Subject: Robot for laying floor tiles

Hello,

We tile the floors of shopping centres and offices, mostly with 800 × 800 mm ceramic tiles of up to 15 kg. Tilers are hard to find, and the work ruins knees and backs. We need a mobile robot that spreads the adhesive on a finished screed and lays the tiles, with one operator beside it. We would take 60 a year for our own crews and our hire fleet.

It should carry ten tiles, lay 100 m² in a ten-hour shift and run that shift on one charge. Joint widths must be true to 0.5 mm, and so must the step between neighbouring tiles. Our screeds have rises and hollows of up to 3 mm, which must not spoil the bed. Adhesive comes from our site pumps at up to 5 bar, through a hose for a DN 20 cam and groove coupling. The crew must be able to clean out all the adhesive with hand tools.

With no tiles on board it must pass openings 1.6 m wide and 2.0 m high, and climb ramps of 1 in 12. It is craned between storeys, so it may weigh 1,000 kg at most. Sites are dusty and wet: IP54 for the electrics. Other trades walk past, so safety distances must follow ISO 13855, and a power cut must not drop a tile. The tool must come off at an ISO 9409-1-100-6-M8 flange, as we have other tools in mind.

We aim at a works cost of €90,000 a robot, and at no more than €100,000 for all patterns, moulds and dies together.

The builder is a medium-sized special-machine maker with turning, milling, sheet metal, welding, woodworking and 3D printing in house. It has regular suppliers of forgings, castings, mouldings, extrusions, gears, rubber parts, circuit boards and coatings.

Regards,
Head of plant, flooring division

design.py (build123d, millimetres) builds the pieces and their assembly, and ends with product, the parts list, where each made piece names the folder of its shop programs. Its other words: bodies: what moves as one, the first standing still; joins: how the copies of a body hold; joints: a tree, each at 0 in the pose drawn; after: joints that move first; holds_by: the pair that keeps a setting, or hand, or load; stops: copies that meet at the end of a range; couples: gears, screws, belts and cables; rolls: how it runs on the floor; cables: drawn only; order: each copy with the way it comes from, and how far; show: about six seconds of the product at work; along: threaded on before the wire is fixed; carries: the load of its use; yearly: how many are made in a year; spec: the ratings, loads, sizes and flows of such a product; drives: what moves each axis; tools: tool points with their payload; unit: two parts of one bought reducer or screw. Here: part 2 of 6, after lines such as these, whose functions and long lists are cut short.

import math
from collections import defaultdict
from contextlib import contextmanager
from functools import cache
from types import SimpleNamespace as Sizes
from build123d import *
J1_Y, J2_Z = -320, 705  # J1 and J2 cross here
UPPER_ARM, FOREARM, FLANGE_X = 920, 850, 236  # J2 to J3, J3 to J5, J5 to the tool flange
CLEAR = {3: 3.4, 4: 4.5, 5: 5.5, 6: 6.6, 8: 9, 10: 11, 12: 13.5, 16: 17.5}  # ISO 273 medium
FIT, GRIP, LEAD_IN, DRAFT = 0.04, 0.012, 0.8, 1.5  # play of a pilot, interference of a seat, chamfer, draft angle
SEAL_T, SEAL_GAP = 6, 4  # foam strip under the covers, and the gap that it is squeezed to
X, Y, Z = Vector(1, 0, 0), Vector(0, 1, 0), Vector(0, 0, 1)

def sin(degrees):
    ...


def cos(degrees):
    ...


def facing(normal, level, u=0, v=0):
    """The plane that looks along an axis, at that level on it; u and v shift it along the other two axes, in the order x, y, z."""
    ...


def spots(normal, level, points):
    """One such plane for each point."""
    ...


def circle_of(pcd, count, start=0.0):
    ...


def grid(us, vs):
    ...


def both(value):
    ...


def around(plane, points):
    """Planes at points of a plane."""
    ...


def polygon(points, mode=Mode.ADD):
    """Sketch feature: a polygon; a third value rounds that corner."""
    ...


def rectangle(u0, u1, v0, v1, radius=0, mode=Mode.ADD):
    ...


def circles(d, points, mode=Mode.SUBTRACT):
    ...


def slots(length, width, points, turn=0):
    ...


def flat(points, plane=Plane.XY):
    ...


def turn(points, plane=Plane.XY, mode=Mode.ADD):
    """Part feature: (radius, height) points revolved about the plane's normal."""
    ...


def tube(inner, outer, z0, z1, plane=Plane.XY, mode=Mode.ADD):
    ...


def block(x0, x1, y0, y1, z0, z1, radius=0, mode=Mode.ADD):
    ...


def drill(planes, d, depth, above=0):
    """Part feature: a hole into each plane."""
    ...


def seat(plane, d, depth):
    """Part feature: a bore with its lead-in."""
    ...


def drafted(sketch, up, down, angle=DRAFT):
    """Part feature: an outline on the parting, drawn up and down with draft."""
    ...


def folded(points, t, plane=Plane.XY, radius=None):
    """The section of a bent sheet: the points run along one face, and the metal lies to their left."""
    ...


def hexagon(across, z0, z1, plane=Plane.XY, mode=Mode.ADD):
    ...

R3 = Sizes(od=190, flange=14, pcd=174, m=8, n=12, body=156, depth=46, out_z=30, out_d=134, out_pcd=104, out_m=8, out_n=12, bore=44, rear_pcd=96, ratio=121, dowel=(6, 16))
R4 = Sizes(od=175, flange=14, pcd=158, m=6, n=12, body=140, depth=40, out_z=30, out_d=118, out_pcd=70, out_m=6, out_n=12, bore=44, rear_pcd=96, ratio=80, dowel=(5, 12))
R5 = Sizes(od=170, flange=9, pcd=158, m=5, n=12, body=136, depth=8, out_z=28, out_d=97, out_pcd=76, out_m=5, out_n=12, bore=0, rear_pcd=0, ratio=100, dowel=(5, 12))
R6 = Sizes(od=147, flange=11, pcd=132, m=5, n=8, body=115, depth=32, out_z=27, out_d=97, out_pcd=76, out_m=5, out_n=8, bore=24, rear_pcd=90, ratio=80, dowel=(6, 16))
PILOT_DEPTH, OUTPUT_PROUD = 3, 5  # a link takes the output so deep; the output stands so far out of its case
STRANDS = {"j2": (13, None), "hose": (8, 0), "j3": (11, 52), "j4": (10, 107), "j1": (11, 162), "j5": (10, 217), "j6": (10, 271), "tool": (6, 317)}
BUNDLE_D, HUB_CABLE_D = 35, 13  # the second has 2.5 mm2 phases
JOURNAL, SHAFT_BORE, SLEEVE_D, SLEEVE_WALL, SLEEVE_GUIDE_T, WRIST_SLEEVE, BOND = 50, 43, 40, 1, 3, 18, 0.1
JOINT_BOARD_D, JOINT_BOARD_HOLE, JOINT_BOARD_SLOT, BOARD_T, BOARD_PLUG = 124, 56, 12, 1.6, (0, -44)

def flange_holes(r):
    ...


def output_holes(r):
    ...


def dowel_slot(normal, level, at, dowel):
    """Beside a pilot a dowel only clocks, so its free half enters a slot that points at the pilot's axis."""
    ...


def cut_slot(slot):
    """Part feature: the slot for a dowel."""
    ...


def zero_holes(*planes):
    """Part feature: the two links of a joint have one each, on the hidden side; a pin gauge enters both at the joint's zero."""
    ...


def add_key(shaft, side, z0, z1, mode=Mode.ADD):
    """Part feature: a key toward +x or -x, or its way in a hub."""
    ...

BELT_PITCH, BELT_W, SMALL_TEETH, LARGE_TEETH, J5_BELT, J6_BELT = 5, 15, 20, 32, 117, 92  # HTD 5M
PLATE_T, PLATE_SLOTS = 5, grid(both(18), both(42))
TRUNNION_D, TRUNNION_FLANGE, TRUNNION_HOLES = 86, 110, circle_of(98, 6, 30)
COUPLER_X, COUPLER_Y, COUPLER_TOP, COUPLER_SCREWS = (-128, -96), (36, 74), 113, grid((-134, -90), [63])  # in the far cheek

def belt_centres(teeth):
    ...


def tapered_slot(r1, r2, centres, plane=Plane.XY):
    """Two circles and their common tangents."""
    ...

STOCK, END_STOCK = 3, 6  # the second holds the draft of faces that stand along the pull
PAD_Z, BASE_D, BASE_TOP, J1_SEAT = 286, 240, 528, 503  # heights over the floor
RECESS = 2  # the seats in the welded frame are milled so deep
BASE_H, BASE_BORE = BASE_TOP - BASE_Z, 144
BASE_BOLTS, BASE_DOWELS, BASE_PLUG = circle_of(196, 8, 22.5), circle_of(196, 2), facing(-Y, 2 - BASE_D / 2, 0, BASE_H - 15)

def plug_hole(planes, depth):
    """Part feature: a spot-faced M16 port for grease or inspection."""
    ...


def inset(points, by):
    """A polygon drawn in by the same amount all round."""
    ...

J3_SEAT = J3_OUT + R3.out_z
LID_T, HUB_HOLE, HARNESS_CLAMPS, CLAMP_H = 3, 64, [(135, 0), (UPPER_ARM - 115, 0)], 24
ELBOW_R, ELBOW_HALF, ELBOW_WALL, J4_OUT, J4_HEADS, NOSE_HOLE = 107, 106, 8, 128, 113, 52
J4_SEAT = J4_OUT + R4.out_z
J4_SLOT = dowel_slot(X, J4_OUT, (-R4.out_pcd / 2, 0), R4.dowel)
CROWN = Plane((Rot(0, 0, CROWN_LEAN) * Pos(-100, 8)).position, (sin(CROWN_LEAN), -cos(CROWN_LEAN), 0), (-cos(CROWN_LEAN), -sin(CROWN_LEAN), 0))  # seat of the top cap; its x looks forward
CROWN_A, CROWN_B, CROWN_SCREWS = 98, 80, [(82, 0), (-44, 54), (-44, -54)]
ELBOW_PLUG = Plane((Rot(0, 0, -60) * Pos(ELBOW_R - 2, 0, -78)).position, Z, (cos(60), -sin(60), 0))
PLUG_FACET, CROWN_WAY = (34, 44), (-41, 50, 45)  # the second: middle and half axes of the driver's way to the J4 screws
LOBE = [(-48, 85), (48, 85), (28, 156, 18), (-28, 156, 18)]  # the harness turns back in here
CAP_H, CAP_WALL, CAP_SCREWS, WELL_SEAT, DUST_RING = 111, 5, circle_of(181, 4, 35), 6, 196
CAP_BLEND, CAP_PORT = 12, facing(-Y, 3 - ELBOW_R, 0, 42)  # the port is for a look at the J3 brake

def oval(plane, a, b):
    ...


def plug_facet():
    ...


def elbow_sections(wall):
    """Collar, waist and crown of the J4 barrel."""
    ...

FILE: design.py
def elbow_barrel():
    """Round J3, with the lobe."""
    end = ELBOW_HALF + STOCK
    with BuildPart() as barrel:
        turn([(0, -end), (ELBOW_R - 1, -end), (ELBOW_R + 1.5, 0), (ELBOW_R - 1, end), (0, end)], Plane((0, 0, 0), Y, Z))
        drafted(flat(inset(LOBE, -2.5)), end, 12)
    return barrel.part


@cache
def elbow_room():
    inner, rim = ELBOW_R - ELBOW_WALL, 85
    with BuildPart() as room:
        loft(elbow_sections(ELBOW_WALL))
        block(J4_HEADS - STOCK, 200, -200, 200, -200, 200, mode=Mode.SUBTRACT)
        block(-200, 200, -200, 200, -200, J3_SEAT + 24, mode=Mode.SUBTRACT)
        drill(CROWN.offset(-12), 260, 0, 40)
        turn([(0, -140), (R3.body / 2 - STOCK, -140), (R3.body / 2 - STOCK, J3_SEAT + 22), (inner - 6, J3_SEAT + 26), (inner - 6, 80), (rim, 88), (rim, 140), (0, 140)], Plane((0, 0, 0), Y, Z))
        extrude(flat(inset([(-48, 60), (48, 60)] + LOBE[2:], 8), Plane.XY.offset(-3)), 143, dir=Z)
        extrude(oval(CROWN.offset(-30), CROWN_A - 24, CROWN_B - 24), 70, dir=CROWN.z_dir)
        extrude(oval(around(CROWN.offset(-30), [(CROWN_WAY[0], 0)])[0], *CROWN_WAY[1:]), 70, dir=CROWN.z_dir)
        tube(0, NOSE_HOLE - 2 * STOCK, 100, 170, facing(X, 0))
    return room.part


def make_elbow():
    with BuildPart() as elbow:
        add(elbow_barrel())
        loft(elbow_sections(0))
        add(elbow_room(), mode=Mode.SUBTRACT)
        far, near, nose = facing(-Z, -ELBOW_HALF), facing(Z, ELBOW_HALF), facing(X, J4_OUT + PILOT_DEPTH)
        drill([far, near], 330, 0, 10)
        seat(far, DUST_RING, J3_SEAT + ELBOW_HALF)
        seat(facing(-Z, J3_SEAT), R3.body + FIT, 28)
        drill(spots(-Z, J3_SEAT, flange_holes(R3)), R3.m, 20)
        drill(spots(Z, ELBOW_HALF, CAP_SCREWS), 4, 14)
        drill(nose, 210, 0, 12)
        seat(nose, R4.out_d + FIT, PILOT_DEPTH)
        drill(nose, NOSE_HOLE, 26)
        drill(facing(-X, J4_HEADS), R4.out_pcd + 14, 0, 6)
        drill(spots(X, J4_OUT, output_holes(R4)), CLEAR[R4.out_m], J4_OUT - J4_HEADS)
        extrude(oval(CROWN, CROWN_A + 4, CROWN_B + 4), 24, dir=CROWN.z_dir, mode=Mode.SUBTRACT)
        cut_slot(J4_SLOT)
        zero_holes(facing(-X, 1 - ELBOW_R, 0, -99), facing(Y, 97, 122, 0))
        extrude(plug_facet(), 8, mode=Mode.SUBTRACT)
        drill(ELBOW_PLUG, 16, 30)
        drill(around(CROWN, CROWN_SCREWS), 4, 11)
    return elbow.part


def make_dust_ring():
    with BuildPart() as ring:
        turn([(R3.od / 2 + 0.5, -3), (DUST_RING / 2 - 0.1, -3, 0.5), (DUST_RING / 2 - 0.1, 0), (ELBOW_R - 1, 0), (ELBOW_R - 1, 9, 0.5), (R3.od / 2 + 0.5, 9)])
    return ring.part


def screw_wells(planes):
    """Part feature: wells for M4 heads, with their seats over the planes."""
    for p in planes:
        turn([(0, -1), (CLEAR[4] / 2, -1), (CLEAR[4] / 2, WELL_SEAT), (4.5, WELL_SEAT), (4.5, 150), (0, 150)], p, Mode.SUBTRACT)


def elbow_cap_outline(wall):
    with BuildSketch() as outline:
        Circle(ELBOW_R - wall)
        polygon(inset([(-56, 60), (56, 60)] + LOBE[2:], wall))
        fillet([v for v in outline.vertices() if abs(math.hypot(v.X, v.Y) - ELBOW_R + wall) < 0.01 and v.Y > 60], 14 + wall)
    return outline.sketch


def elbow_cap_form(wall):  # with draft
    with BuildPart() as form:
        drafted(elbow_cap_outline(wall), CAP_H - wall, 0, 1.2)
        fillet(form.faces().sort_by(Axis.Z)[-1].edges(), CAP_BLEND / 2 if wall else CAP_BLEND)
        if wall:
            add(Solid.make_cone(19, 14, 10, -CAP_PORT.offset(1)), mode=Mode.SUBTRACT)  # boss of the port
    return form.part


def make_elbow_cap():
    with BuildPart() as cap:
        add(elbow_cap_form(0))
        add(elbow_cap_form(CAP_WALL), mode=Mode.SUBTRACT)
        plug_hole(CAP_PORT, 10)
        drill(spots(Z, CAP_H, CAP_SCREWS), CLEAR[4], CAP_WALL)
    return cap.part


CROWN_CAP_H, CROWN_CAP_TILT = 30, -7


def crown_cap_form(wall):
    """A low wedge on z = 0."""
    top = Plane((Plane((0, 0, CROWN_CAP_H), (cos(CROWN_CAP_TILT), 0, -sin(CROWN_CAP_TILT)), (-sin(CROWN_CAP_TILT), 0, -cos(CROWN_CAP_TILT))).location.inverse()))
    with BuildPart() as form:
        loft([oval(top.offset(z), CROWN_A - 7 - wall + 0.18 * z, CROWN_B - 7 - wall + 0.18 * z) for z in (wall, 50)], ruled=True)
        split(bisect_by=Plane.XY)
    return form.part


def crown_cap_room():
    with BuildPart() as room:
        add(crown_cap_form(CAP_WALL))
        drill(spots(Z, 60, CROWN_SCREWS), 20, 60)
    return room.part


def make_crown_cap():
    with BuildPart() as cap:
        add(crown_cap_form(0))
        add(crown_cap_room(), mode=Mode.SUBTRACT)
        screw_wells(spots(Z, 0, CROWN_SCREWS))
    return cap.part


# Forearm tube: z along J4, from the elbow's centre. Fork: X along J4, from the wrist centre.
COLLAR_START, TUBE_START, NECK_X, TUBE_FLANGE, COLLAR_R, TUBE_ROOT_R, NECK_R, NECK_PILOT = 133, 176, -310, 10, 96, 82, 74, 70
TUBE_END, NECK_DOWEL, COLLAR_SCREWS, COLLAR_DOWEL = FOREARM + NECK_X, circle_of(102, 1, 45)[0], circle_of(176, 12), circle_of(176, 1, 15)[0]
NECK_SEAT, NECK_LEAN, NECK_POCKET, NECK_THREAD = (65, TUBE_END - 18), 25, 18, 25  # the wrist's four screws lean out of their pockets, so that a straight driver passes the tube
NECK_SCREWS = [Plane(Rot(0, 0, 90 * k) * Plane((NECK_SEAT[0], 0, NECK_SEAT[1]), Y, (sin(NECK_LEAN), 0, -cos(NECK_LEAN))).location) for k in range(4)]
NECK_GRIP = (TUBE_END - NECK_SEAT[1]) / cos(NECK_LEAN)
NECK_PIN = (6, 16)
NECK_SLOT = dowel_slot(-X, NECK_X, NECK_DOWEL, NECK_PIN)  # in the fork


def make_collar():
    """Carries the J4 drive and stays on it when the tube is drawn off; that lays motor, brake, encoder and plug bare."""
    mouth, bore = R4.od / 2 + 1, (R4.body + FIT) / 2
    with BuildPart() as collar:
        turn([(mouth, COLLAR_START, LEAD_IN), (COLLAR_R, COLLAR_START, 1), (COLLAR_R, TUBE_START, 1), (bore, TUBE_START, 0.5), (bore, J4_SEAT, LEAD_IN), (mouth, J4_SEAT)])
        drill(spots(Z, TUBE_START, COLLAR_SCREWS), 6, 14.5)
        drill(spots(-Z, J4_SEAT, flange_holes(R4)), R4.m, 14.5)
        cut_slot(dowel_slot(Z, TUBE_START, COLLAR_DOWEL, (5, 12)))
        zero_holes(facing(X, COLLAR_R, 0, 146))
    return collar.part


def forearm_outside():
    with BuildPart() as outside:
        turn([(0, TUBE_START - END_STOCK), (COLLAR_R + STOCK, TUBE_START - END_STOCK), (COLLAR_R + STOCK, TUBE_START + TUBE_FLANGE + STOCK), (TUBE_ROOT_R - 1, 198), (80, 204), (NECK_R + 1.5, TUBE_END - 60), (NECK_R + STOCK, TUBE_END - 50),
              (NECK_R + STOCK, TUBE_END + END_STOCK), (0, TUBE_END + END_STOCK)])
    return outside.part


def forearm_room(past=10):
    mouth, hole, back = R4.body / 2 - STOCK, NECK_PILOT / 2 - STOCK, TUBE_END - 17
    with BuildPart() as room:
        revolve(flat([(0, TUBE_START - past), (mouth, TUBE_START - past), (mouth, 194), (71, 208), (67, back - 40, 20), (50, back, 7), (hole, back), (hole, TUBE_END + past), (0, TUBE_END + past)], Plane.XZ), Axis.Z)
    return room.part


def make_forearm():
    with BuildPart() as forearm:
        add(forearm_outside())
        add(forearm_room(), mode=Mode.SUBTRACT)
        back = TUBE_START + TUBE_FLANGE
        turn([(0, 0), (110, 0), (110, back + 12), (TUBE_ROOT_R, back + 12), (TUBE_ROOT_R, back), (COLLAR_R, back), (COLLAR_R, TUBE_START, 1), (0, TUBE_START)], mode=Mode.SUBTRACT)
        turn([(0, TUBE_END), (NECK_R, TUBE_END, 1), (NECK_R, TUBE_END - 52), (90, TUBE_END - 52), (90, 600), (0, 600)], mode=Mode.SUBTRACT)
        seat(facing(-Z, TUBE_START), R4.body + FIT, 30)
        seat(facing(Z, TUBE_END), NECK_PILOT + FIT, 22)
        drill(spots(Z, back, COLLAR_SCREWS), CLEAR[6], TUBE_FLANGE)
        drill(facing(-Z, TUBE_START, *COLLAR_DOWEL), 5, 8)
        drill(NECK_SCREWS, NECK_POCKET, 0, 55)
        drill(NECK_SCREWS, CLEAR[10], NECK_GRIP + 4)
        drill(facing(Z, TUBE_END, *NECK_DOWEL), 6, 10)
    return forearm.part


CHEEK_R, CHEEK_END, CHEEK_END_HALF, CHEEK_INNER, CHEEK_OUTER, POCKET_Z, CHEEK_RIM = 95, -276, 72, 51, 90, 64, 7
NOSE_X, BRIDGE_X, COVER_POST_L = -126, -212, 51
J5_MOTOR_X, J6_MOTOR_X = -belt_centres(J5_BELT), -belt_centres(J6_BELT)
COVER_POSTS, CHEEK_COVER_T = [flange_holes(R5)[0], (-196, 60), (-196, -60)], 3.1  # the first takes the place of a flange screw
NOSE_ROOT, NOSE_TIP = (-230, 70), (NOSE_X, 40)
NOSE_FLANK = Plane((NOSE_TIP[0], -NOSE_TIP[1], 0), (NOSE_ROOT[0] - NOSE_TIP[0], NOSE_TIP[1] - NOSE_ROOT[1], 0), (NOSE_ROOT[1] - NOSE_TIP[1], NOSE_ROOT[0] - NOSE_TIP[0], 0))  # looks forward
NOSE_SCREWS = around(NOSE_FLANK, grid([26], both(14)))
WRIST_HALF = POCKET_Z + COVER_POST_L + CHEEK_COVER_T
CHEEK_COVER_H = WRIST_HALF - CHEEK_OUTER - SEAL_GAP
MOTOR_WINDOW = [(-261, -34, 6), (-131, -34, 6), (-131, 34, 6), (-261, 34, 6)]
J6_CABLE_WINDOW = [(-202, -54, 6), (-176, -52, 8), (-176, -20, 6), (-202, -20, 6)]  # in the near cheek
HARNESS_WINDOW = [(-252, 20, 6), (-210, 20, 6), (-210, 56, 8), (-252, 54, 8)]


def cheek_outline(by=0.0, z=0.0):
    r, slope = CHEEK_R - by, math.degrees(math.atan2(CHEEK_R - CHEEK_END_HALF, -CHEEK_END))
    end, start = CHEEK_END + by, (-r * sin(slope), r * cos(slope))
    half = start[1] + (end - start[0]) * sin(slope) / cos(slope)
    with BuildSketch(Plane.XY.offset(z)) as sketch:
        with BuildLine():
            ThreePointArc((start[0], -start[1]), (r, 0), start)
            FilletPolyline(start, (end, half), (end, -half), (start[0], -start[1]), radius=30 - by)
        make_face()
    return sketch.sketch


@cache
def fork_outside():
    with BuildPart() as outside:
        drafted(cheek_outline(), CHEEK_OUTER + STOCK, CHEEK_OUTER + STOCK, 1.3)
        turn([(0, NECK_X - 9), (NECK_R, NECK_X - 9), (NECK_R + 3, -262), (NECK_R + 2, -232), (66, -214), (0, -214)], facing(X, 0))
    return outside.part


@cache
def fork_gap():
    """The way of the tilt housing between the cheeks, round the nose that holds the motors."""
    with BuildPart() as gap:
        extrude(flat([(BRIDGE_X, -CHEEK_INNER, 10), (130, -CHEEK_INNER), (130, CHEEK_INNER), (BRIDGE_X, CHEEK_INNER, 10)], Plane.XZ), 125, both=True)
        extrude(flat([(NOSE_ROOT[0], -NOSE_ROOT[1]), (NOSE_X, -NOSE_TIP[1], 14), (*NOSE_TIP, 14), NOSE_ROOT]), 60, both=True, mode=Mode.SUBTRACT)
    return gap.part


@cache
def fork_room():
    with BuildPart() as room:
        extrude(flat([(-266, -60, 20), (-215, -59, 20), (-131, -34.5, 7), (-131, 34.5, 7), (-215, 59, 20), (-266, 60, 20)]), CHEEK_INNER - 2, both=True)
        turn([(0, NECK_X - 40), (27, NECK_X - 40), (27, NECK_X + 16), (44, NECK_X + 28), (46, -258), (0, -258)], facing(X, 0))
        extrude(flat(MOTOR_WINDOW), 75, both=True)
        extrude(flat(HARNESS_WINDOW), 75, dir=-Z)
        extrude(flat(J6_CABLE_WINDOW, Plane.XY.offset(CHEEK_INNER - 3)), 27, dir=Z)
        tube(0, R5.body - 2 * STOCK, -75, 75)
        for side in both(1):
            extrude(cheek_outline(CHEEK_RIM + 1, side * (POCKET_Z + STOCK)), 50, dir=Z * side)
    return room.part


def neck_threads():
    """Where the wrist's screws enter the fork."""
    return [Plane(Plane((-FOREARM, 0, 0), Y, X).location * screw.offset(-NECK_GRIP).location) for screw in NECK_SCREWS]


def make_fork():
    with BuildPart() as fork:
        add(fork_outside())
        add([fork_gap(), fork_room()], mode=Mode.SUBTRACT)
        for side, motor_x in ((1, J5_MOTOR_X), (-1, J6_MOTOR_X)):
            floor = facing(Z * side, side * POCKET_Z)
            extrude(cheek_outline(-10, side * CHEEK_OUTER), 10, dir=Z * side, mode=Mode.SUBTRACT)
            extrude(cheek_outline(CHEEK_RIM + 2.5, side * POCKET_Z), 10, dir=Z * side, mode=Mode.SUBTRACT)
            seat(floor, R5.body + FIT, POCKET_Z - CHEEK_INNER + 1)
            drill(around(floor, flange_holes(R5)), R5.m, POCKET_Z - CHEEK_INNER + 1)
            drill(spots(Z * side, side * POCKET_Z, [(motor_x + x, y) for x, y in PLATE_SLOTS]), 5, 11)
            drill(spots(Z * side, side * POCKET_Z, COVER_POSTS[1:]), 5, 11)
        turn([(0, NECK_X - 4), (NECK_PILOT / 2, NECK_X - 4, LEAD_IN), (NECK_PILOT / 2, NECK_X), (90, NECK_X), (90, NECK_X - 20), (0, NECK_X - 20)], facing(X, 0), Mode.SUBTRACT)
        drill(neck_threads(), 10, NECK_THREAD, 3)
        cut_slot(NECK_SLOT)
        drill(spots(-Z, -POCKET_Z, COUPLER_SCREWS), 4, 10)
        drill(NOSE_SCREWS, 4, 9)
        zero_holes(facing(Y, CHEEK_R - 1, 0, -58))
    return fork.part


def cheek_cover_form(wall):
    with BuildPart() as form:
        drafted(cheek_outline(2.2 + wall), CHEEK_COVER_H - wall, 0, 6)
        fillet(form.faces().sort_by(Axis.Z)[-1].edges(), 9 - wall)
    return form.part


def make_cheek_cover():
    with BuildPart() as cover:
        add(cheek_cover_form(0))
        add(cheek_cover_form(CHEEK_COVER_T), mode=Mode.SUBTRACT)
        drill(spots(Z, CHEEK_COVER_H, COVER_POSTS), CLEAR[5], 6)
    return cover.part


# Tilt housing: X along J6, from the wrist centre.
TILT_R, TILT_HALF, TILT_WALL, J5_OUT, J5_HEADS, J6_SEAT, TILT_END = 92, 47, 7, 45, 38, 185, 200
J5_SLOT = dowel_slot(Z, J5_OUT, (R5.out_pcd / 2, 0), R5.dowel)
HATCH = Plane((-62 * cos(45), -62 * sin(45), 0), (cos(45), -sin(45), 0), (-cos(45), -sin(45), 0))  # seat of the black cap
HATCH_SCREWS, HATCH_HOLE, HATCH_GROOVE, HATCH_SEAL_T = grid(both(44), both(38)), (52, 29), 2, 3


def hatch_outline(by, plane=Plane.XY):
    u, v = (half + by for half in HATCH_HOLE)
    return flat([(-u, -v, 8 + by), (u, -v, 8 + by), (u, v, 8 + by), (-u, v, 8 + by)], plane)


def seal_rebate():
    return hatch_outline(5.5, HATCH.offset(-HATCH_GROOVE))


def tilt_outline(by=0.0):
    r = TILT_R - by
    with BuildSketch() as sketch:
        with BuildLine():
            ThreePointArc((r * sin(5), r * cos(5)), (-r, 0), (r * sin(5), -r * cos(5)))
            Polyline((r * sin(5), -r * cos(5)), (170, -(r - 170 * sin(5)) / cos(5)), (170, (r - 170 * sin(5)) / cos(5)), (r * sin(5), r * cos(5)))
        make_face()
    return sketch.sketch


@cache
def tilt_outside():
    with BuildPart() as outside:
        drafted(tilt_outline(), TILT_HALF - 1, TILT_HALF - 1)
        fillet([e for f in (outside.faces().sort_by(Axis.Z)[0], outside.faces().sort_by(Axis.Z)[-1]) for e in f.edges() if e.center().X < 169], 8)
        turn([(0, -TILT_HALF - STOCK), (57, -TILT_HALF - STOCK), (59, -TILT_HALF + 3), (59, TILT_HALF - 3), (57, TILT_HALF + STOCK), (0, TILT_HALF + STOCK)])
        turn([(0, 108), (42, 108), (64, 136), (90, 156), (92, 160), (92, 170), (81, TILT_END + END_STOCK), (0, TILT_END + END_STOCK)], facing(X, 0))
        split(bisect_by=HATCH.offset(STOCK), keep=Keep.BOTTOM)
    return outside.part


@cache
def tilt_room():
    with BuildPart() as room:
        extrude(tilt_outline(TILT_WALL + 2), 33, both=True)
        block(158, 200, -100, 100, -60, 60, mode=Mode.SUBTRACT)
        split(bisect_by=HATCH.offset(-10), keep=Keep.BOTTOM)
        turn([(0, 56), (28, 56), (38, 96), (43, 124), (54.5, 144), (54.5, 240), (0, 240)], facing(X, 0))
        tube(0, TRUNNION_D - 2 * STOCK, -80, 0)
        extrude(hatch_outline(0, HATCH.offset(-20)), 55, dir=HATCH.z_dir)
    return room.part


def make_tilt_housing():
    with BuildPart() as housing:
        add(tilt_outside())
        add(tilt_room(), mode=Mode.SUBTRACT)
        near, far, end = facing(Z, TILT_HALF), facing(-Z, -TILT_HALF), facing(X, TILT_END)
        drill([near, far], 124, 0, 10)
        seat(near, R5.out_d + FIT, TILT_HALF - J5_OUT)
        seat(far, TRUNNION_D, TILT_HALF + J5_HEADS)
        drill(spots(Z, J5_OUT, output_holes(R5)), CLEAR[R5.out_m], J5_OUT - J5_HEADS)
        cut_slot(J5_SLOT)
        zero_holes(facing(Y, TILT_R - 1, 0, -30), facing(Y, 85, 192, 0))
        drill(facing(Z, J5_OUT), WRIST_SLEEVE + BOND, J5_OUT - J5_HEADS)
        drill(around(far, TRUNNION_HOLES), 4, 12)
        drill(end, 180, 0, 10)
        seat(end, R6.od + 2, TILT_END - J6_SEAT)
        seat(facing(X, J6_SEAT), R6.body + FIT, 35)
        drill(spots(X, J6_SEAT, flange_holes(R6)), R6.m, 14)
        drill(HATCH, 170, 0, 10)
        extrude(seal_rebate(), HATCH_GROOVE, dir=HATCH.z_dir, mode=Mode.SUBTRACT)
        drill(around(HATCH, HATCH_SCREWS), 4, 12)
    return housing.part


def make_tilt_cap():
    """The black segment that completes the tilt housing's round back; its seal keeps the mitre gears' grease in, and they are greased under it."""
    chord = HATCH.origin.length
    with BuildPart() as cap:
        tube(0, 2 * TILT_R, *both(TILT_HALF - 1), facing(Y, 0, 0, -chord))
        chamfer(cap.edges().filter_by(GeomType.CIRCLE), 3)
        block(*both(66.5), *both(TILT_HALF), 0, TILT_R, mode=Mode.INTERSECT)
        screw_wells(spots(Z, 0, HATCH_SCREWS))
    return cap.part


# ---------------------------------------------------------------- chassis
# Upright plates across the robot are drawn in (x, z), those along it in (y, z); ACROSS and ALONG stand them up.
DECK_HALF, DECK_FRONT, DECK_REAR, DECK_Z, DECK_T, SLOT_HALF = 405, -487, 488, 400, 8, 132
FRAME_HALF, FRAME_TOP, FLOOR_Z, PLATE, WALL = 400, DECK_Z - DECK_T, 100, 20, 15
BULKHEADS, END_PLATES, END_LOW, WEB_X, WEB_T = (-177.5, 217.5), (-477.5, 462.5), 205, 141, 12  # middles of the plates
TRACK, AXLES, WHEEL_D, WHEEL_W, WHEEL_OFFSET = 298, (-320, 352), 200, 70, 42  # the steering axes; each wheel runs outside its axis, and rolls as it is steered
BULKHEAD_SCREWS, END_SCREWS, DECK_SCREW_X = (190, 300, 368), (235, 368), (-365, -185, 185, 365)
BATTERY = Sizes(half=345, front=-148, rear=192, high=222, foot=368, feet=(-110, 154), sockets=(35, 54, 66, 85))
NOTCH = Sizes(far=-200, near=205, back=290, step=10, brow=172)
CABINET_BOLTS = [(x, y) for x in both(375) for y in (10, 430)] + [(x, 430) for x in both(100)]
TRAY_SCREWS, PUMP_AT, PUMP_FEET = grid(both(146), (-150, 20, 190)), (68, -90), grid(both(48), both(50))
HOSE_DROP, HARNESS_UP, WHEEL_CABLE = (2, 170), (102, -215), (255, 366)
HARNESS_HOLE, WHEEL_CABLE_HOLE = 42, 30
PLATE_Z, LUG_HOLE, BUFFERS = PAD_Z - PLATE, (42, 315), grid(both(315), [379])
BASE_LID_D, BASE_LID_SCREWS, GASKET_T, GASKET_GAP = 168, circle_of(156, 6), 2, 1.7
BASE_ENTRIES = {"Harness entry": (44, BUNDLE_D + 0.4, (0, 0)), "Motor cable entry": (18, STRANDS["j1"][0], (0, -BOARD_PLUG[1]))}  # hole, bore, place
DECK_SLOT, CABLE_PAD_T = (300, 335, 400), 10  # half width, front and rear of the cables' way into the cabinet

GUARDS, GUARD_SCANNER, GUARD_SHELF, GUARD_BOLTS, GUARD_FIXINGS = (-372, 318), (-86, -70), 216, (300, 340), grid(both(28), both(28))  # the safety scanners' brackets, front and rear; each scanner looks along the outside of its skirt
SHEET, CROSS_LEADS, TRAY_T, TRAY_CLAMP = 2, grid(both(70), [330]), 5, (-22, 196)


def across(y):
    """Stands a plate up across the robot, its thickness from y toward the front."""
    return Plane((0, y, 0), X, -Y).location


def along(x):
    """Stands a plate up along the robot, its thickness from x toward +x."""
    return Plane((x, 0, 0), Y, X).location


def make_floor_plate():
    with BuildPart() as plate:
        with BuildSketch():
            rectangle(*both(FRAME_HALF), BULKHEADS[0] - WALL / 2, BULKHEADS[1] + WALL / 2)
            rectangle(*both(190), BULKHEADS[0] - WALL / 2 - 5, BULKHEADS[1] + WALL / 2 + 5, 3)  # a lip for the weld, between the wheels' swings
            circles(8, grid([BATTERY.foot], BATTERY.feet))
        extrude(amount=PLATE)
    return plate.part


def make_bulkhead():
    with BuildPart() as plate:
        with BuildSketch():
            rectangle(*both(FRAME_HALF), FLOOR_Z + PLATE, FRAME_TOP)
            rectangle(*both(WEB_X - 16), 342, FRAME_TOP + 20, 10, Mode.SUBTRACT)
            rectangle(*both(162), FRAME_TOP - 10, FRAME_TOP + 20, 0, Mode.SUBTRACT)
            circles(WHEEL_CABLE_HOLE, [(x, WHEEL_CABLE[1]) for x in both(WHEEL_CABLE[0])])
        extrude(amount=WALL)
        for side in both(1):
            drill(spots(X * side, side * FRAME_HALF, [(z, WALL / 2) for z in BULKHEAD_SCREWS]), 6, 19)
        drill(spots(Y, FRAME_TOP, [(x, WALL / 2) for x in DECK_SCREW_X]), 8, 22)
    return plate.part


def make_end_plate():
    with BuildPart() as plate:
        with BuildSketch():
            rectangle(*both(FRAME_HALF), END_LOW, FRAME_TOP, 2)
            circles(CLEAR[6], [(x, z) for x in both(CROSS_HALF - CROSS_END_T / 2) for z in CROSS_SCREWS])
            circles(20, CROSS_LEADS)
            circles(6, BUFFERS)
            circles(5, grid(GUARDS[1:], GUARD_BOLTS))
        extrude(amount=WALL)
        for side in both(1):
            drill(spots(X * side, side * FRAME_HALF, [(z, WALL / 2) for z in END_SCREWS]), 6, 15)
        drill(spots(Y, FRAME_TOP, [(x, WALL / 2) for x in DECK_SCREW_X]), 8, 22)
    return plate.part


def bay(end):
    """Front and rear edge of the wheel bay; end is 0 for the front one and 1 for the rear."""
    a, b = sorted((END_PLATES[end], BULKHEADS[end]))
    return a + WALL / 2, b - WALL / 2


def make_wheel_plate(end):
    """The seats of the slewing rings, the steering motors and the arm are milled when the frame is welded."""
    with BuildPart() as plate:
        with BuildSketch():
            rectangle(*both(FRAME_HALF - 2), *bay(end))
            for side in both(1):
                x, y, motor = side * TRACK, AXLES[end], side * (TRACK - STEER_CENTRES)
                circles(SLEW.split + 6, [(x, y)])
                circles(5, [(x + u, y + v) for u, v in SLEW.outer_holes])
                circles(STEER_PILOT + FIT, [(motor, y)])
                circles(5, [(motor + u, y + v) for u, v in STEER_HOLES] + [(x + side * u, y + v) for u, v in GUARD_SCREWS])
            if end == 0:  # the arm's pad
                circles(BASE_BORE, [(0, J1_Y)])  # the J1 board comes out through here, when the lid is off
                circles(4, [(u, J1_Y + v) for u, v in BASE_LID_SCREWS])
                circles(CLEAR[16], [(u, J1_Y + v) for u, v in BASE_BOLTS])
                circles(12, [(u, J1_Y + v) for u, v in BASE_DOWELS])
                circles(HARNESS_HOLE, [HARNESS_UP])
        extrude(amount=PLATE)
        for x in both(TRACK):
            seat(facing(-Z, 0, x, AXLES[end]), SLEW.od + FIT, RECESS)
        if end == 0:
            drill(facing(Z, PLATE, 0, J1_Y), BASE_D + 6, RECESS)
    return plate.part


def make_base_lid():
    """Shuts the J1 drive and its board off from the wheel bay."""
    with BuildPart() as lid:
        with BuildSketch():
            Circle(BASE_LID_D / 2)
            circles(CLEAR[4], BASE_LID_SCREWS)
            for d, _, at in BASE_ENTRIES.values():
                circles(d, [at])
        extrude(amount=LID_T)
    return lid.part


def make_base_gasket():
    with BuildPart() as gasket:
        tube(BASE_BORE, BASE_LID_D, 0, GASKET_T)
        drill(spots(Z, GASKET_T, BASE_LID_SCREWS), CLEAR[4], GASKET_T)
    return gasket.part


def make_cable_entry(d, bore):
    """Split rubber bush whose lips close round the cables and let them turn; its flange lies on z = 0."""
    with BuildPart() as entry:
        turn([(bore / 2, -7), (d / 2, -7, 0.8), (d / 2, 0), (d / 2 + 3, 0), (d / 2 + 3, 2, 0.8), (bore / 2, 2)])
    return entry.part


def make_lifting_lug():
    """With the two eyes of the cross member, two of these take the slings of a crane's spreader."""
    back, (out, z) = END_PLATES[1] + WALL / 2, LUG_HOLE
    with BuildPart() as lug:
        with BuildSketch():
            polygon([(back, z - 50), (back + out + 38, z - 38, 36), (back + out + 38, z + 38, 36), (back, z + 50)])
            circles(40, [(back + out, z)])
        extrude(amount=WALL)
    return lug.part


def make_web(end):
    with BuildPart() as web:
        with BuildSketch():
            (y0, y1), top = bay(end), FRAME_TOP - 10
            polygon([(y0 + 12, PAD_Z), (y1 - 12, PAD_Z), (y1, PAD_Z + 12), (y1, top), (y0, top), (y0, PAD_Z + 12)])
            circles(40, [((y0 + y1) / 2 + k, 335) for k in both(65)])
        extrude(amount=WEB_T)
    return web.part


def deck_screws():
    return grid(DECK_SCREW_X, (END_PLATES[0], BULKHEADS[0])) + grid(DECK_SCREW_X[::3], (BULKHEADS[1], END_PLATES[1]))


def countersink(planes, d):
    for p in planes:
        turn([(0, -0.62 * d), (d / 2, -0.62 * d), (1.12 * d, 0), (0, 0)], p, Mode.SUBTRACT)


def make_deck():
    with BuildPart() as deck:
        with BuildSketch():
            rectangle(*both(DECK_HALF), DECK_FRONT, DECK_REAR, 6)
            polygon([(-SLOT_HALF, NOTCH.back - 60, 12), (-SLOT_HALF, J1_Y - SLOT_HALF + 6, 124), (SLOT_HALF, J1_Y - SLOT_HALF + 6, 124), (SLOT_HALF, NOTCH.back - 60, 12)], Mode.SUBTRACT)
            rectangle(*both(DECK_SLOT[0]), *DECK_SLOT[1:], 20, Mode.SUBTRACT)
            circles(CLEAR[8], deck_screws())
            circles(8, CABINET_BOLTS)
            circles(5, TRAY_SCREWS)
        extrude(amount=DECK_T)
        countersink(spots(Z, DECK_T, deck_screws()), 8)
    return deck.part


def make_cable_pad():
    """Closes the deck's slot; it is slit and punched where the cables pass."""
    half, front, rear = DECK_SLOT
    with BuildPart() as pad:
        with BuildSketch():
            rectangle(*both(half + 12), front - 6, rear + 6, 20)
            for d, at in through_deck():
                circles(d, [at])
        extrude(amount=CABLE_PAD_T)
    return pad.part


def make_tray():
    with BuildPart() as tray:
        with BuildSketch():
            rectangle(*both(158), -196, NOTCH.back - 50, 6)
            circles(CLEAR[5], TRAY_SCREWS + [TRAY_CLAMP])
            circles(5, [(PUMP_AT[0] + u, PUMP_AT[1] + v) for u, v in PUMP_FEET])
            circles(24, [HOSE_DROP])
        extrude(amount=TRAY_T)
    return tray.part


HATCH_Y, HATCH_TOP, HINGE_X, HINGES, LOCKS, CAM_REACH = (-160, 199), 366, FRAME_HALF + 9, (130, 335), [(-97, 150), (-97, 312)], 71
HINGE_Y, SKIRT_WINDOWS = HATCH_Y[1] + 0.75, [(-240, -202, 282, 340), (226, 264, 294, 356)]  # to look at the wheel modules' cables


def skirt_screws():
    return grid(BULKHEADS, BULKHEAD_SCREWS[::2]) + grid(END_PLATES, END_SCREWS)


def make_skirt(near):
    front, rear, low = END_PLATES[0] - WALL / 2, END_PLATES[1] + WALL / 2, FLOOR_Z - 4
    with BuildPart() as skirt:
        with BuildSketch():
            polygon([(front, FRAME_TOP - 1), (front, 222, 4), (-425, 190, 10), (-385, 176, 10), (-272, 176, 10), (-238, low, 6), (262, low, 10), (305, END_LOW, 10), (rear, END_LOW, 4), (rear, FRAME_TOP - 1)])
            for window in SKIRT_WINDOWS:
                rectangle(*window, 3, Mode.SUBTRACT)
            circles(CLEAR[6], skirt_screws())
            if near:
                rectangle(HATCH_Y[0] - 1.5, HATCH_Y[1] + 1.5, 60, HATCH_TOP + 1.5, 4, Mode.SUBTRACT)
            else:
                circles(CLEAR[6], grid(BULKHEADS, BULKHEAD_SCREWS[1:2]))
        extrude(amount=SHEET)
    return skirt.part


def make_battery_hatch():
    with BuildPart() as hatch:
        with BuildSketch():
            rectangle(*HATCH_Y, FLOOR_Z - 4, HATCH_TOP, 3)
            circles(19.2, LOCKS)
            circles(12, [(141, 296), (141, 328)])  # sight holes for the battery's lamps
        extrude(amount=SHEET)
    return hatch.part


def make_hinge_half(pin):
    """Weld-on hinge; its axis is z, the panels lie at x = -7."""
    side = 1 if pin else -1
    with BuildPart() as half:
        turn([(0, 0), (6, 0), (6, -side * 22, 2), (0, -side * 22)])
        block(-7, -2, *sorted((side * 2.5, side * 11)), *sorted((0, -side * 20)))
        tube(0, 6 if pin else 6.1, 0, 14 if pin else 15, mode=Mode.ADD if pin else Mode.SUBTRACT)
    return half.part


def make_lock_body():
    """Quarter-turn lock; the panel's outer face is z = 0."""
    with BuildPart() as body:
        turn([(6, -1), (9.5, -1), (9.5, 0), (14, 0), (13, 3), (6, 3)])
        tube(12, 19, -12, 0)
    return body.part


def make_lock_nut():
    with BuildPart() as nut:
        hexagon(24, 0, 4)
        drill(facing(Z, 4), 19, 4)
    return nut.part


def make_lock_cam():
    """Plug and cranked cam, which points to -x."""
    with BuildPart() as cam:
        tube(0, 11.8, -12.2, 3)
        block(-4, 4, -1, 1, 0, 3, mode=Mode.SUBTRACT)
        extrude(folded([(-CAM_REACH, -SHEET - 0.1), (-45, -SHEET - 0.1), (-30, -12.2), (8, -12.2)][::-1], 3, Plane.XZ), 8, both=True)
    return cam.part


def make_battery():
    b = BATTERY
    with BuildPart() as battery:
        block(*both(b.half), b.front, b.rear, 0, b.high, 8)
        block(*both(b.half + 38), b.front + 15, b.rear - 15, 0, 4, 6)
        drill(spots(Z, 4, grid(both(b.foot), b.feet)), CLEAR[8], 4)
        for y in both(70):  # handle
            tube(0, 12, 0, 24, facing(X, b.half, y + 22, 130))
        tube(0, 12, -54, 98, facing(Y, 0, b.half + 24, 130))
        block(*both(b.half - 20), b.front + 20, b.rear - 20, b.high - 2, b.high, 8, Mode.SUBTRACT)
        block(b.half - 5, b.half + 36, b.sockets[0] - 15, b.sockets[-1] + 15, 150, 186, 4)  # power and management plugs, behind the hatch
    return battery.part


def make_battery_catch():
    """Drawn in (x, z); the battery's far foot slides under it."""
    low, end = FLOOR_Z + PLATE, -BATTERY.half - 38.6
    with BuildPart() as catch:
        extrude(flat([(-398, low), (end, low), (end, low + 4.6), (-364, low + 4.6), (-356, low + 8), (-356, low + 22, 3), (-398, low + 22, 3)]), WALL, dir=Z)
    return catch.part


# ---------------------------------------------------------------- wheel modules
# z as in the chassis; the steering axis is the origin and +x points outward.
SLEW = Sizes(bore=80, split=120, od=165, width=22, inner_holes=circle_of(97, 10, 18), outer_holes=circle_of(148, 10, 18), well=9.5, well_depth=5.4)  # crossed roller bearing RU124
STEER_MODULE, RING_TEETH, PINION_TEETH, GEAR_W, BACKLASH = 2, 84, 32, 18, 0.12
STEER_CENTRES, STEER_PILOT, STEER_HOLES, STEER_SHAFT = STEER_MODULE * (RING_TEETH + PINION_TEETH) / 2, 58, grid(both(16), both(40)), 16
STEER_FLANGE, STEER_NOSE, STEER_L, STEER_PLUG = 8, 13, 93, (28, 100)  # from the underside of the wheel plate
SLEW_Z, CARRIER_Z, CARRIER_T, LEG_T, LEG_X, HUB_HOLES = PLATE_Z + RECESS - SLEW.width, 206, 12, 20, WHEEL_OFFSET - 58, circle_of(96, 6)
GEAR_Z, AXLE_Z, GEAR_BOSS, GEAR_BOSS_D, GEAR_SEAT = CARRIER_Z + CARRIER_T, WHEEL_D / 2, 5, 160, 8  # the boss lies under the teeth, and the screw heads in it
CARRIER_SCREWS, CARRIER_DOWELS, CARRIER_WINDOW = circle_of(136, 6, 30), circle_of(136, 2), (-10, 0)
PINION_Z, PINION_HUB, PINION_L, PINION_SCREW_Z = GEAR_Z + GEAR_BOSS, 32, 28, 23
GUARD_DEPTH, GUARD_T, GUARD_HOLE, GUARD_SCREWS = 44, 2.4, GEAR_BOSS_D + 4, grid((-STEER_CENTRES, 85), both(88))
GUARD_R, GUARD_RIM = (94, 58), 6  # round the gear, and round the motor's flange


def gear_outline(teeth):
    """Involute teeth of 20 degrees, with a tooth on +x."""
    r = STEER_MODULE * teeth / 2
    base, root, tip = r * cos(20), r - 1.25 * STEER_MODULE, r + STEER_MODULE

    def half_angle(radius):
        a = math.acos(base / max(radius, base))
        return math.degrees((math.pi * STEER_MODULE - 2 * BACKLASH) / (4 * r) + math.tan(math.radians(20)) - math.radians(20) - math.tan(a) + a)

    start = max(base, root)
    radii = ([root] if root < base else []) + [start + (tip - start) * k / 3 for k in range(4)]
    tooth = [(q, -half_angle(q)) for q in radii] + [(q, half_angle(q)) for q in radii[::-1]]
    return [(q * cos(a + 360 * k / teeth), q * sin(a + 360 * k / teeth)) for k in range(teeth) for q, a in tooth]


def make_ring_gear():
    top, teeth_top = SLEW_Z - GEAR_Z, GEAR_BOSS + GEAR_W
    with BuildPart() as gear:
        extrude(flat(gear_outline(RING_TEETH), Plane.XY.offset(GEAR_BOSS)), GEAR_W)
        turn([(0, 0), (GEAR_BOSS_D / 2, 0, 0.5), (GEAR_BOSS_D / 2, teeth_top), (57, teeth_top), (57, top, 0.5), ((SLEW.bore - FIT) / 2, top), ((SLEW.bore - FIT) / 2, top + 4, LEAD_IN), (0, top + 4)])
        drill(facing(Z, top + 4), 60, top + 4)
        drill(spots(Z, top, SLEW.inner_holes), CLEAR[5], top)
        drill(spots(-Z, 0, SLEW.inner_holes), SLEW.well, GEAR_SEAT)
        drill(spots(-Z, 0, CARRIER_SCREWS), 8, 18)
        drill(spots(-Z, 0, CARRIER_DOWELS), 6, 11)
    return gear.part


def make_pinion():
    with BuildPart() as pinion:
        extrude(flat(gear_outline(PINION_TEETH)), GEAR_W)
        tube(0, PINION_HUB, GEAR_W, PINION_L)
        drill(facing(Z, PINION_L), STEER_SHAFT, PINION_L)
        add_key(STEER_SHAFT, 1, 0, PINION_L, Mode.SUBTRACT)
        drill(facing(-X, -PINION_HUB / 2, 0, PINION_SCREW_Z), 4, PINION_HUB / 2)
    return pinion.part


def guard_outline(by=0.0):
    return tapered_slot(GUARD_R[0] + by, GUARD_R[1] + by, STEER_CENTRES, Plane((0, 0, 0), -X, Z))


def guard_form(wall):
    with BuildPart() as form:
        drafted(guard_outline(wall), GUARD_DEPTH + wall, 0, 5)
        fillet(form.faces().sort_by(Axis.Z)[-1].edges(), 3 + wall)
    return form.part


def make_gear_guard():
    """Hangs by its flange, z = 0, and keeps fingers and mortar out of the steering gears; the carrier's disc closes its floor."""
    with BuildPart() as guard:
        with BuildSketch():
            rectangle(-STEER_CENTRES - GUARD_R[1] - GUARD_RIM, GUARD_R[0] + GUARD_RIM, *both(GUARD_R[0] + GUARD_RIM))
            circles(CLEAR[5], GUARD_SCREWS)
        extrude(amount=GUARD_T)
        add(guard_form(GUARD_T))
        add(guard_form(0), mode=Mode.SUBTRACT)
        drill(facing(Z, GUARD_DEPTH + GUARD_T), GUARD_HOLE, GUARD_T)
    return guard.part


def make_slew_ring(outer):
    with BuildPart() as ring:
        if outer:
            tube(SLEW.split + 0.4, SLEW.od, 0, SLEW.width)
        else:
            tube(SLEW.bore, SLEW.split, 0, SLEW.width)
        drill(spots(Z, SLEW.width, SLEW.outer_holes if outer else SLEW.inner_holes), CLEAR[5] if outer else 5, SLEW.width)
        if outer:
            drill(spots(-Z, 0, SLEW.outer_holes), SLEW.well, SLEW.well_depth)
    return ring.part


def make_carrier_disc():
    """Screwed and dowelled to the steering gear, bare metal to bare metal."""
    with BuildPart() as disc:
        with BuildSketch():
            Circle(84)
            circles(CLEAR[8], CARRIER_SCREWS)
            circles(6, CARRIER_DOWELS)
            circles(44, [CARRIER_WINDOW])
        extrude(amount=CARRIER_T)
    return disc.part


def make_carrier_leg():
    with BuildPart() as leg:
        with BuildSketch():
            polygon([(-52, CARRIER_Z), (-64, AXLE_Z - 64, 56), (64, AXLE_Z - 64, 56), (52, CARRIER_Z)])
            circles(74.4, [(0, AXLE_Z)])
            circles(CLEAR[8], [(u, AXLE_Z + v) for u, v in HUB_HOLES])
            slots(68, 20, [(0, CARRIER_Z)], 90)  # way of the hub drive's cable
        extrude(amount=LEG_T)
    return leg.part


def make_hub_drive():
    """Servo motor, brake and planetary hub; z runs outward from the carrier's leg."""
    with BuildPart() as drive:
        turn([(0, -44), (37, -44, 3), (37, 0), (56, 0), (56, 20, 1), (50, 20), (50, 80), (0, 80)])
        drill(spots(-Z, 0, HUB_HOLES), 8, 16)
        drill(facing(Y, 37, 0, -34), HUB_CABLE_D + 3, 8)  # socket
    return drive.part


def make_wheel():
    inner, outer = (WHEEL_OFFSET - LEG_X + half for half in both(WHEEL_W / 2))
    with BuildPart() as wheel:
        turn([(50.2, inner), (WHEEL_D / 2, inner, 5), (WHEEL_D / 2, outer, 5), (80, outer), (78, outer - 2), (0, outer - 2), (0, 80.2), (50.2, 80.2)])
    return wheel.part


def make_steering_motor():
    """Goes in and comes out from below, with its pinion on; the back of its flange is z = 0."""
    reach, level = STEER_PLUG
    with BuildPart() as motor:
        block(*both(STEER_PILOT / 2), *both(48), -STEER_FLANGE, 0, 5)
        turn([(0, -STEER_NOSE), (20, -STEER_NOSE, 0.5), (20, -1), (STEER_PILOT / 2, -1), (STEER_PILOT / 2, PLATE), (28, PLATE + 1), (28, STEER_L, 2), (0, STEER_L)])
        drill(spots(Z, 0, STEER_HOLES), CLEAR[5], STEER_FLANGE)
        drill(facing(-Z, -STEER_NOSE), STEER_SHAFT + 0.2, 40)
        block(4, 20, *both(8), STEER_L, level + 8, 2)  # angled socket
        tube(0, 12, 20, reach, facing(X, 0, 0, level))
    return motor.part


def make_steering_shaft():
    low, top = PINION_Z - PLATE_Z, 39.8 - STEER_NOSE
    with BuildPart() as shaft:
        turn([(0, low), ((STEER_SHAFT - FIT) / 2, low, 0.5), ((STEER_SHAFT - FIT) / 2, top), (0, top)])
        add_key(STEER_SHAFT, 1, low + 2, low + 24)
    return shaft.part


# ---------------------------------------------------------------- trowel beam
CROSS_HALF, CROSS_FRONT, CROSS_Z, CROSS_T, CROSS_END_T, CROSS_SCREWS = 392, -575, (208, 366), 4, 12, (245, 310, 345)
BEAM_Y, BEAM_Z, BEAM_T, BEAM_HALF, BEAM_LIFT = (-660, -530), (35, 90), 4, 394, 56
GUIDE_X, GUIDE_Y, GUIDE_TOP, GUIDE_W, ROD_D = 325, CROSS_FRONT - 21, 292, 52, 20
GUIDE_SCREWS, LIFT_SCREWS, GAUGE_X, GAUGE_Z = grid(both(19), (228, 278)), grid(both(20), (235, 335)), 190, 172
COMB_SCREWS, COMB_NOTCH, SENSOR_SCREWS = [(x, 48) for x in range(-360, 361, 120)], 10, [(-21, 0), (21, 0)]
EYE, PAD_T, BRACKET_SCREWS, BRACKET_T = (-525, 238), 8, grid(both(14), [232]), 4
GAUGE_OUT, CROSS_TAB, FRONT_STOP = 46, (295, 160), (-262, 322)  # the sensors stand so far ahead of the cross member; its corners reach down from this x to this z
FLOAT, PAD_HOLE, ROD_FOOT, ROD_TOP, SLEEVE_FLANGE = 10, 22, BEAM_Z[1] + 1, GUIDE_TOP + 14, 4  # the beam floats so far up and down on its skids
PAD_UNDER, LIFT_FOOT = BEAM_Z[1] - BEAM_T - PAD_T, BEAM_Z[1] + 2 * FLOAT + SLEEVE_FLANGE
# Adhesive feed: one channel forks three times into eight outlets. All eight ways have the same length, section and bends, so each passes an eighth, however thick the paste
FEED_D, FEED_WALL, FEED_AT, FEED_STUB = 25, 2, (-492, 44), 26
OUTLET_PITCH, OUTLET_D, CHANNEL_W, CHANNEL_DEPTH, CHANNEL_ROWS = 98, 12, 14, 26, (-555, -575, -595)
MANIFOLD_Y, MANIFOLD_Z, MANIFOLD_HALF, TONGUE_HALF, TONGUE_END, FEED_LID_T = (-608, BEAM_Y[1] - BEAM_T), (27, 59), 366, 26, -456, 3
MANIFOLD_FIXINGS, VALVE_FLANGE_SCREWS = grid((-330, -250, 250, 330), [46]), [(FEED_AT[0] + u, FEED_AT[1]) for u in both(28)]
FEED_LID_SCREWS = [(side * x, y) for side in both(1) for x, y in ((17, -474), (17, -510), (70, -541), (150, -541), (230, -550), (345, -565), (52, -575), (196, -597))]
FEED_VALVE_L, FEED_VALVE_H, FEED_VALVE_SOCKET = 110, 50, 22


def make_cross_member():
    rear = END_PLATES[0] - WALL / 2
    with BuildPart() as member:
        extrude(folded([(rear - 1, CROSS_Z[1]), (CROSS_FRONT, CROSS_Z[1]), (CROSS_FRONT, CROSS_TAB[1])], CROSS_T, Plane.YZ), CROSS_HALF, both=True)
        extrude(flat([(x, z, 6) for x, z in ((-CROSS_TAB[0], 0), (CROSS_TAB[0], 0), (CROSS_TAB[0], CROSS_Z[0]), (-CROSS_TAB[0], CROSS_Z[0]))], Plane.XZ.offset(-CROSS_FRONT)), 2 * CROSS_T, both=True, mode=Mode.SUBTRACT)
        drill(facing(-Y, CROSS_FRONT, *FRONT_STOP), 22.3, CROSS_T)
        drill(spots(-Y, CROSS_FRONT, grid(GUARDS[:1], GUARD_BOLTS)), 5, CROSS_T)
        drill(spots(-Y, CROSS_FRONT, [(x + u, z) for x in both(GUIDE_X) for u, z in GUIDE_SCREWS] + LIFT_SCREWS), CLEAR[6], CROSS_T)
        drill(spots(-Y, CROSS_FRONT, [(x + u, z) for x in both(GAUGE_X) for u, z in BRACKET_SCREWS]), 4, CROSS_T)
        drill(spots(-Y, CROSS_FRONT, CROSS_LEADS), 20, CROSS_T)
    return member.part


def make_cross_end():
    rear, front, top = END_PLATES[0] - WALL / 2, CROSS_FRONT + CROSS_T, CROSS_Z[1] - CROSS_T
    with BuildPart() as end:
        with BuildSketch():
            polygon([(front, 190, 4), (rear, 190, 4), (rear, top), (front + 6, top), (front, top - 6)])
            circles(44, [EYE])
        extrude(amount=CROSS_END_T)
        drill(spots(X, rear, [(z, CROSS_END_T / 2) for z in CROSS_SCREWS[1:]]), 6, 16)
        drill(facing(X, rear, CROSS_SCREWS[0], CROSS_END_T / 2), 6, 14)
    return end.part


def make_lashing_eye():
    with BuildPart() as eye:
        with BuildSketch():
            rectangle(EYE[0] - 38, EYE[0] + 33, EYE[1] - 42, EYE[1] + 48, 6)
            circles(44, [EYE])
        extrude(amount=8)
    return eye.part


def make_guide_block():
    """z as in the chassis; the rod's axis is the origin."""
    low, back = BEAM_Z[1] + BEAM_LIFT, CROSS_FRONT - GUIDE_Y
    with BuildPart() as guide:
        block(*both(GUIDE_W / 2), -back, back, low, GUIDE_TOP)
        drill(facing(Z, GUIDE_TOP), 23, GUIDE_TOP - low)
        drill(spots(Y, back, GUIDE_SCREWS), 6, 2 * back)
    return guide.part


def make_bush():
    with BuildPart() as bush:
        tube(ROD_D + 0.02, 23, 0, 25)
    return bush.part


def make_guide_rod():
    length = ROD_TOP - ROD_FOOT
    with BuildPart() as rod:
        turn([(0, 0), (ROD_D / 2 - 0.02, 0, 0.5), (ROD_D / 2 - 0.02, length, LEAD_IN), (0, length)])
        drill([facing(-Z, 0), facing(Z, length)], 10, 26)
    return rod.part


def make_rod_cap():
    with BuildPart() as cap:
        turn([(CLEAR[10] / 2, 0), (17, 0, 0.5), (17, 6, 1), (CLEAR[10] / 2, 6)])
    return cap.part


def make_rod_bush():
    """Lets the beam roll on its rods, so that both skids stay down; the pad's underside is z = 0."""
    with BuildPart() as bush:
        tube(10.2, 16, -1, ROD_FOOT - PAD_UNDER)
        turn([(8, 0), (PAD_HOLE / 2, 0, 0.5), (PAD_HOLE / 2, PAD_T + BEAM_T, 0.5), (8, PAD_T + BEAM_T)])
    return bush.part


def make_float_sleeve():
    """Under the lift's rod. The beam slides on it, and is picked up by the cap below it."""
    shank, radius = PAD_T + BEAM_T + 2 * FLOAT, PAD_HOLE / 2 - 0.15
    with BuildPart() as sleeve:
        turn([(CLEAR[10] / 2, 0), (radius, 0, LEAD_IN), (radius, shank), (17, shank), (17, shank + SLEEVE_FLANGE, 0.5), (CLEAR[10] / 2, shank + SLEEVE_FLANGE)])
    return sleeve.part


def make_beam():
    (front, rear), (low, top) = BEAM_Y, BEAM_Z
    with BuildPart() as beam:
        extrude(folded([(rear, low), (rear, top), (front, top), (front, low)], BEAM_T, Plane.YZ), BEAM_HALF, both=True)
        drill(spots(Z, top, [(x, GUIDE_Y) for x in (-GUIDE_X, 0, GUIDE_X)]), PAD_HOLE + 1, BEAM_T)
        drill(spots(Z, top, grid(both(GAUGE_X), [CROSS_FRONT - GAUGE_OUT])), 24, BEAM_T)  # the height sensors read the roll of adhesive before the comb through these
        gate = TONGUE_HALF + 7
        extrude(flat([(-gate, 0), (gate, 0), (gate, 70, 4), (-gate, 70, 4)], Plane.XZ.offset(-rear)), 2 * BEAM_T, both=True, mode=Mode.SUBTRACT)
        drill(spots(Y, rear, MANIFOLD_FIXINGS), CLEAR[6], BEAM_T)
        drill(spots(-Y, front, COMB_SCREWS), 4, BEAM_T)
    return beam.part


def make_beam_pad():
    """Welded into the beam under each rod, whose moment the sheet alone would not bear."""
    with BuildPart() as pad:
        with BuildSketch():
            rectangle(*both(35), *both(50), 6)
            circles(PAD_HOLE, [(0, 0)])
        extrude(amount=PAD_T)
    return pad.part


def make_beam_end(inlet=False):
    """Its lower edge is the skid on which the beam rides, and dams the adhesive."""
    (front, rear), top, (y, z) = BEAM_Y, BEAM_Z[1], FEED_AT
    back = [(y + 26, z - 22, 16), (y + 26, z + 22, 16)] if inlet else [(rear, 8, 4)]
    with BuildPart() as end:
        with BuildSketch():
            polygon([(front, top, 6), (front, 0, 6), (rear - 22, 0, 20), *back, (rear, top, 6)])
            if inlet:  # on the far side
                circles(FEED_D + 0.4, [FEED_AT])
            else:
                slots(84, 22, [(sum(BEAM_Y) / 2, 66)])
        extrude(amount=6)
    return end.part


def channels():
    """The middle lines of the adhesive's ways, from the inlet on, and the outlets at their ends."""
    runs, ends = [], [(0, FEED_AT[0] + 4)]
    for k, row in enumerate(CHANNEL_ROWS):
        reach = 2 * OUTLET_PITCH / 2**k
        runs += [run for x, y in ends for run in (((x, y), (x, row)), ((x - reach, row), (x + reach, row)))]
        ends = [(x + u, row) for x, _ in ends for u in both(reach)]
    return runs, ends


def manifold_outline(z=0):
    """A tongue reaches back through the beam's wall to the valve; the bay in front takes the lift's rod."""
    front, rear = MANIFOLD_Y
    half = [(TONGUE_HALF, TONGUE_END, 4), (TONGUE_HALF, rear, 6), (MANIFOLD_HALF, rear, 4), (MANIFOLD_HALF, front, 4), (24, front, 4), (24, GUIDE_Y + 24, 10)]
    return flat(half + [(-x, y, r) for x, y, r in half[::-1]], Plane.XY.offset(z))


def channel_outline(z):
    with BuildSketch(Plane.XY.offset(z)) as outline:
        for a, b in channels()[0]:
            SlotCenterPoint((Vector(a) + Vector(b)) / 2, b, CHANNEL_W)
    return outline.sketch


def make_feed_manifold():
    """Lays the adhesive behind the wheels and before the comb. It has no dead end, so rinsing water passes every outlet; four screws free it, and under its lid all channels lie open."""
    low, top = MANIFOLD_Z
    with BuildPart() as manifold:
        extrude(manifold_outline(low), top - low, dir=Z)
        extrude(channel_outline(top), CHANNEL_DEPTH, dir=-Z, mode=Mode.SUBTRACT)
        drill(spots(-Z, low, channels()[1]), OUTLET_D, top - low - CHANNEL_DEPTH)
        drill(facing(-X, -TONGUE_HALF, *FEED_AT), FEED_D - 2 * FEED_WALL, TONGUE_HALF)
        drill(spots(-X, -TONGUE_HALF, VALVE_FLANGE_SCREWS), 5, 16)
        drill(spots(Y, MANIFOLD_Y[1], MANIFOLD_FIXINGS), 6, 20)
        drill(spots(Z, top, FEED_LID_SCREWS), 5, 16)
    return manifold.part


def make_manifold_lid(t=FEED_LID_T):
    with BuildPart() as lid:
        extrude(manifold_outline(), t, dir=Z)
        drill(spots(Z, t, FEED_LID_SCREWS), CLEAR[5], t)
    return lid.part


def make_feed_valve():
    """Its flange is x = 0 and its bore runs toward -x; it is drawn open."""
    with BuildPart() as valve:
        extrude(flat([(u, v, 8) for u, v in ((-35, -15), (35, -15), (35, 15), (-35, 15))], Plane.YZ), 8, dir=-X)
        turn([(0, 8), (22, 8), (22, FEED_VALVE_L - 24, 2), (0, FEED_VALVE_L - 24)], facing(-X, 0))
        hexagon(36, FEED_VALVE_L - 24, FEED_VALVE_L, facing(-X, 0))  # nut of the union
        block(-80, -14, *both(20), 0, FEED_VALVE_H, 5)
        drill(facing(X, 0), FEED_D - 2 * FEED_WALL, FEED_VALVE_L)
        drill(facing(-X, -FEED_VALVE_L), FEED_D, FEED_VALVE_SOCKET)
        drill(spots(X, 0, [(y - FEED_AT[0], 0) for y, _ in VALVE_FLANGE_SCREWS]), CLEAR[5], 8)
    return valve.part


def make_feed_tube():
    """Brings the adhesive from the site's mortar pump to the valve; it is straight, open at both ends, and pulls out when the union is undone."""
    with BuildPart() as feed:
        tube(FEED_D - 2 * FEED_WALL, FEED_D, 0, BEAM_HALF + FEED_STUB - TONGUE_HALF - FEED_VALVE_L + FEED_VALVE_SOCKET)
    return feed.part


def make_feed_coupling():
    """Male half of a cam and groove coupling, EN 14420-7 DN 20; the tube's end is z = 0."""
    with BuildPart() as coupling:
        turn([(FEED_D / 2 - FEED_WALL, 0), (FEED_D / 2 + 0.1, 0), (FEED_D / 2 + 0.1, -10), (16, -10, 1), (16, 16), (13.2, 19), (13.2, 24), (16, 27), (16, 36, 1.5), (FEED_D / 2 - FEED_WALL, 36)])
    return coupling.part


def make_comb():
    low = 3
    with BuildPart() as comb:
        with BuildSketch():
            rectangle(*both(BEAM_HALF + 1), low, 60)
            with Locations((0, low)), GridLocations(2 * COMB_NOTCH, 0, 39, 1):
                Rectangle(COMB_NOTCH, 2 * COMB_NOTCH, mode=Mode.SUBTRACT)
            circles(CLEAR[4], COMB_SCREWS)
        extrude(amount=SHEET)
    return comb.part


def make_lift_actuator():
    back = CROSS_FRONT - GUIDE_Y
    with BuildPart() as case:
        block(*both(30), -back - 6, back, 160, 358, 6)
        drill(facing(-Z, 160), ROD_D + 0.2, 156)
        drill(spots(Y, back, LIFT_SCREWS), 6, 14)
    return case.part


def make_lift_rod():
    with BuildPart() as rod:
        tube(0, ROD_D, 0, 150)
        drill(facing(-Z, 0), 10, 22)
    return rod.part


def make_gauge_bracket():
    """z as in the chassis; the cross member's face is y = 0."""
    with BuildPart() as bracket:
        extrude(folded([(0, 246), (0, GAUGE_Z - BRACKET_T), (-72, GAUGE_Z - BRACKET_T)][::-1], BRACKET_T, Plane.YZ), 30, both=True)
        drill(spots(Y, 0, BRACKET_SCREWS), CLEAR[4], BRACKET_T)
        drill(facing(Z, GAUGE_Z, 0, -GAUGE_OUT), 16, BRACKET_T)
        drill(spots(Z, GAUGE_Z, [(u, v - GAUGE_OUT) for u, v in SENSOR_SCREWS]), 4, BRACKET_T)
    return bracket.part


def make_height_sensor():
    with BuildPart() as sensor:
        block(*both(27), *both(12), 0, 5, 8)
        turn([(0, 0), (15, 0), (15, 44), (17, 44), (17, 88, 1), (14, 88), (14, 100, 2), (0, 100)])
        drill(spots(Z, 5, SENSOR_SCREWS), CLEAR[4], 5)
        drill(facing(-Z, 0), 12, 2)
    return sensor.part
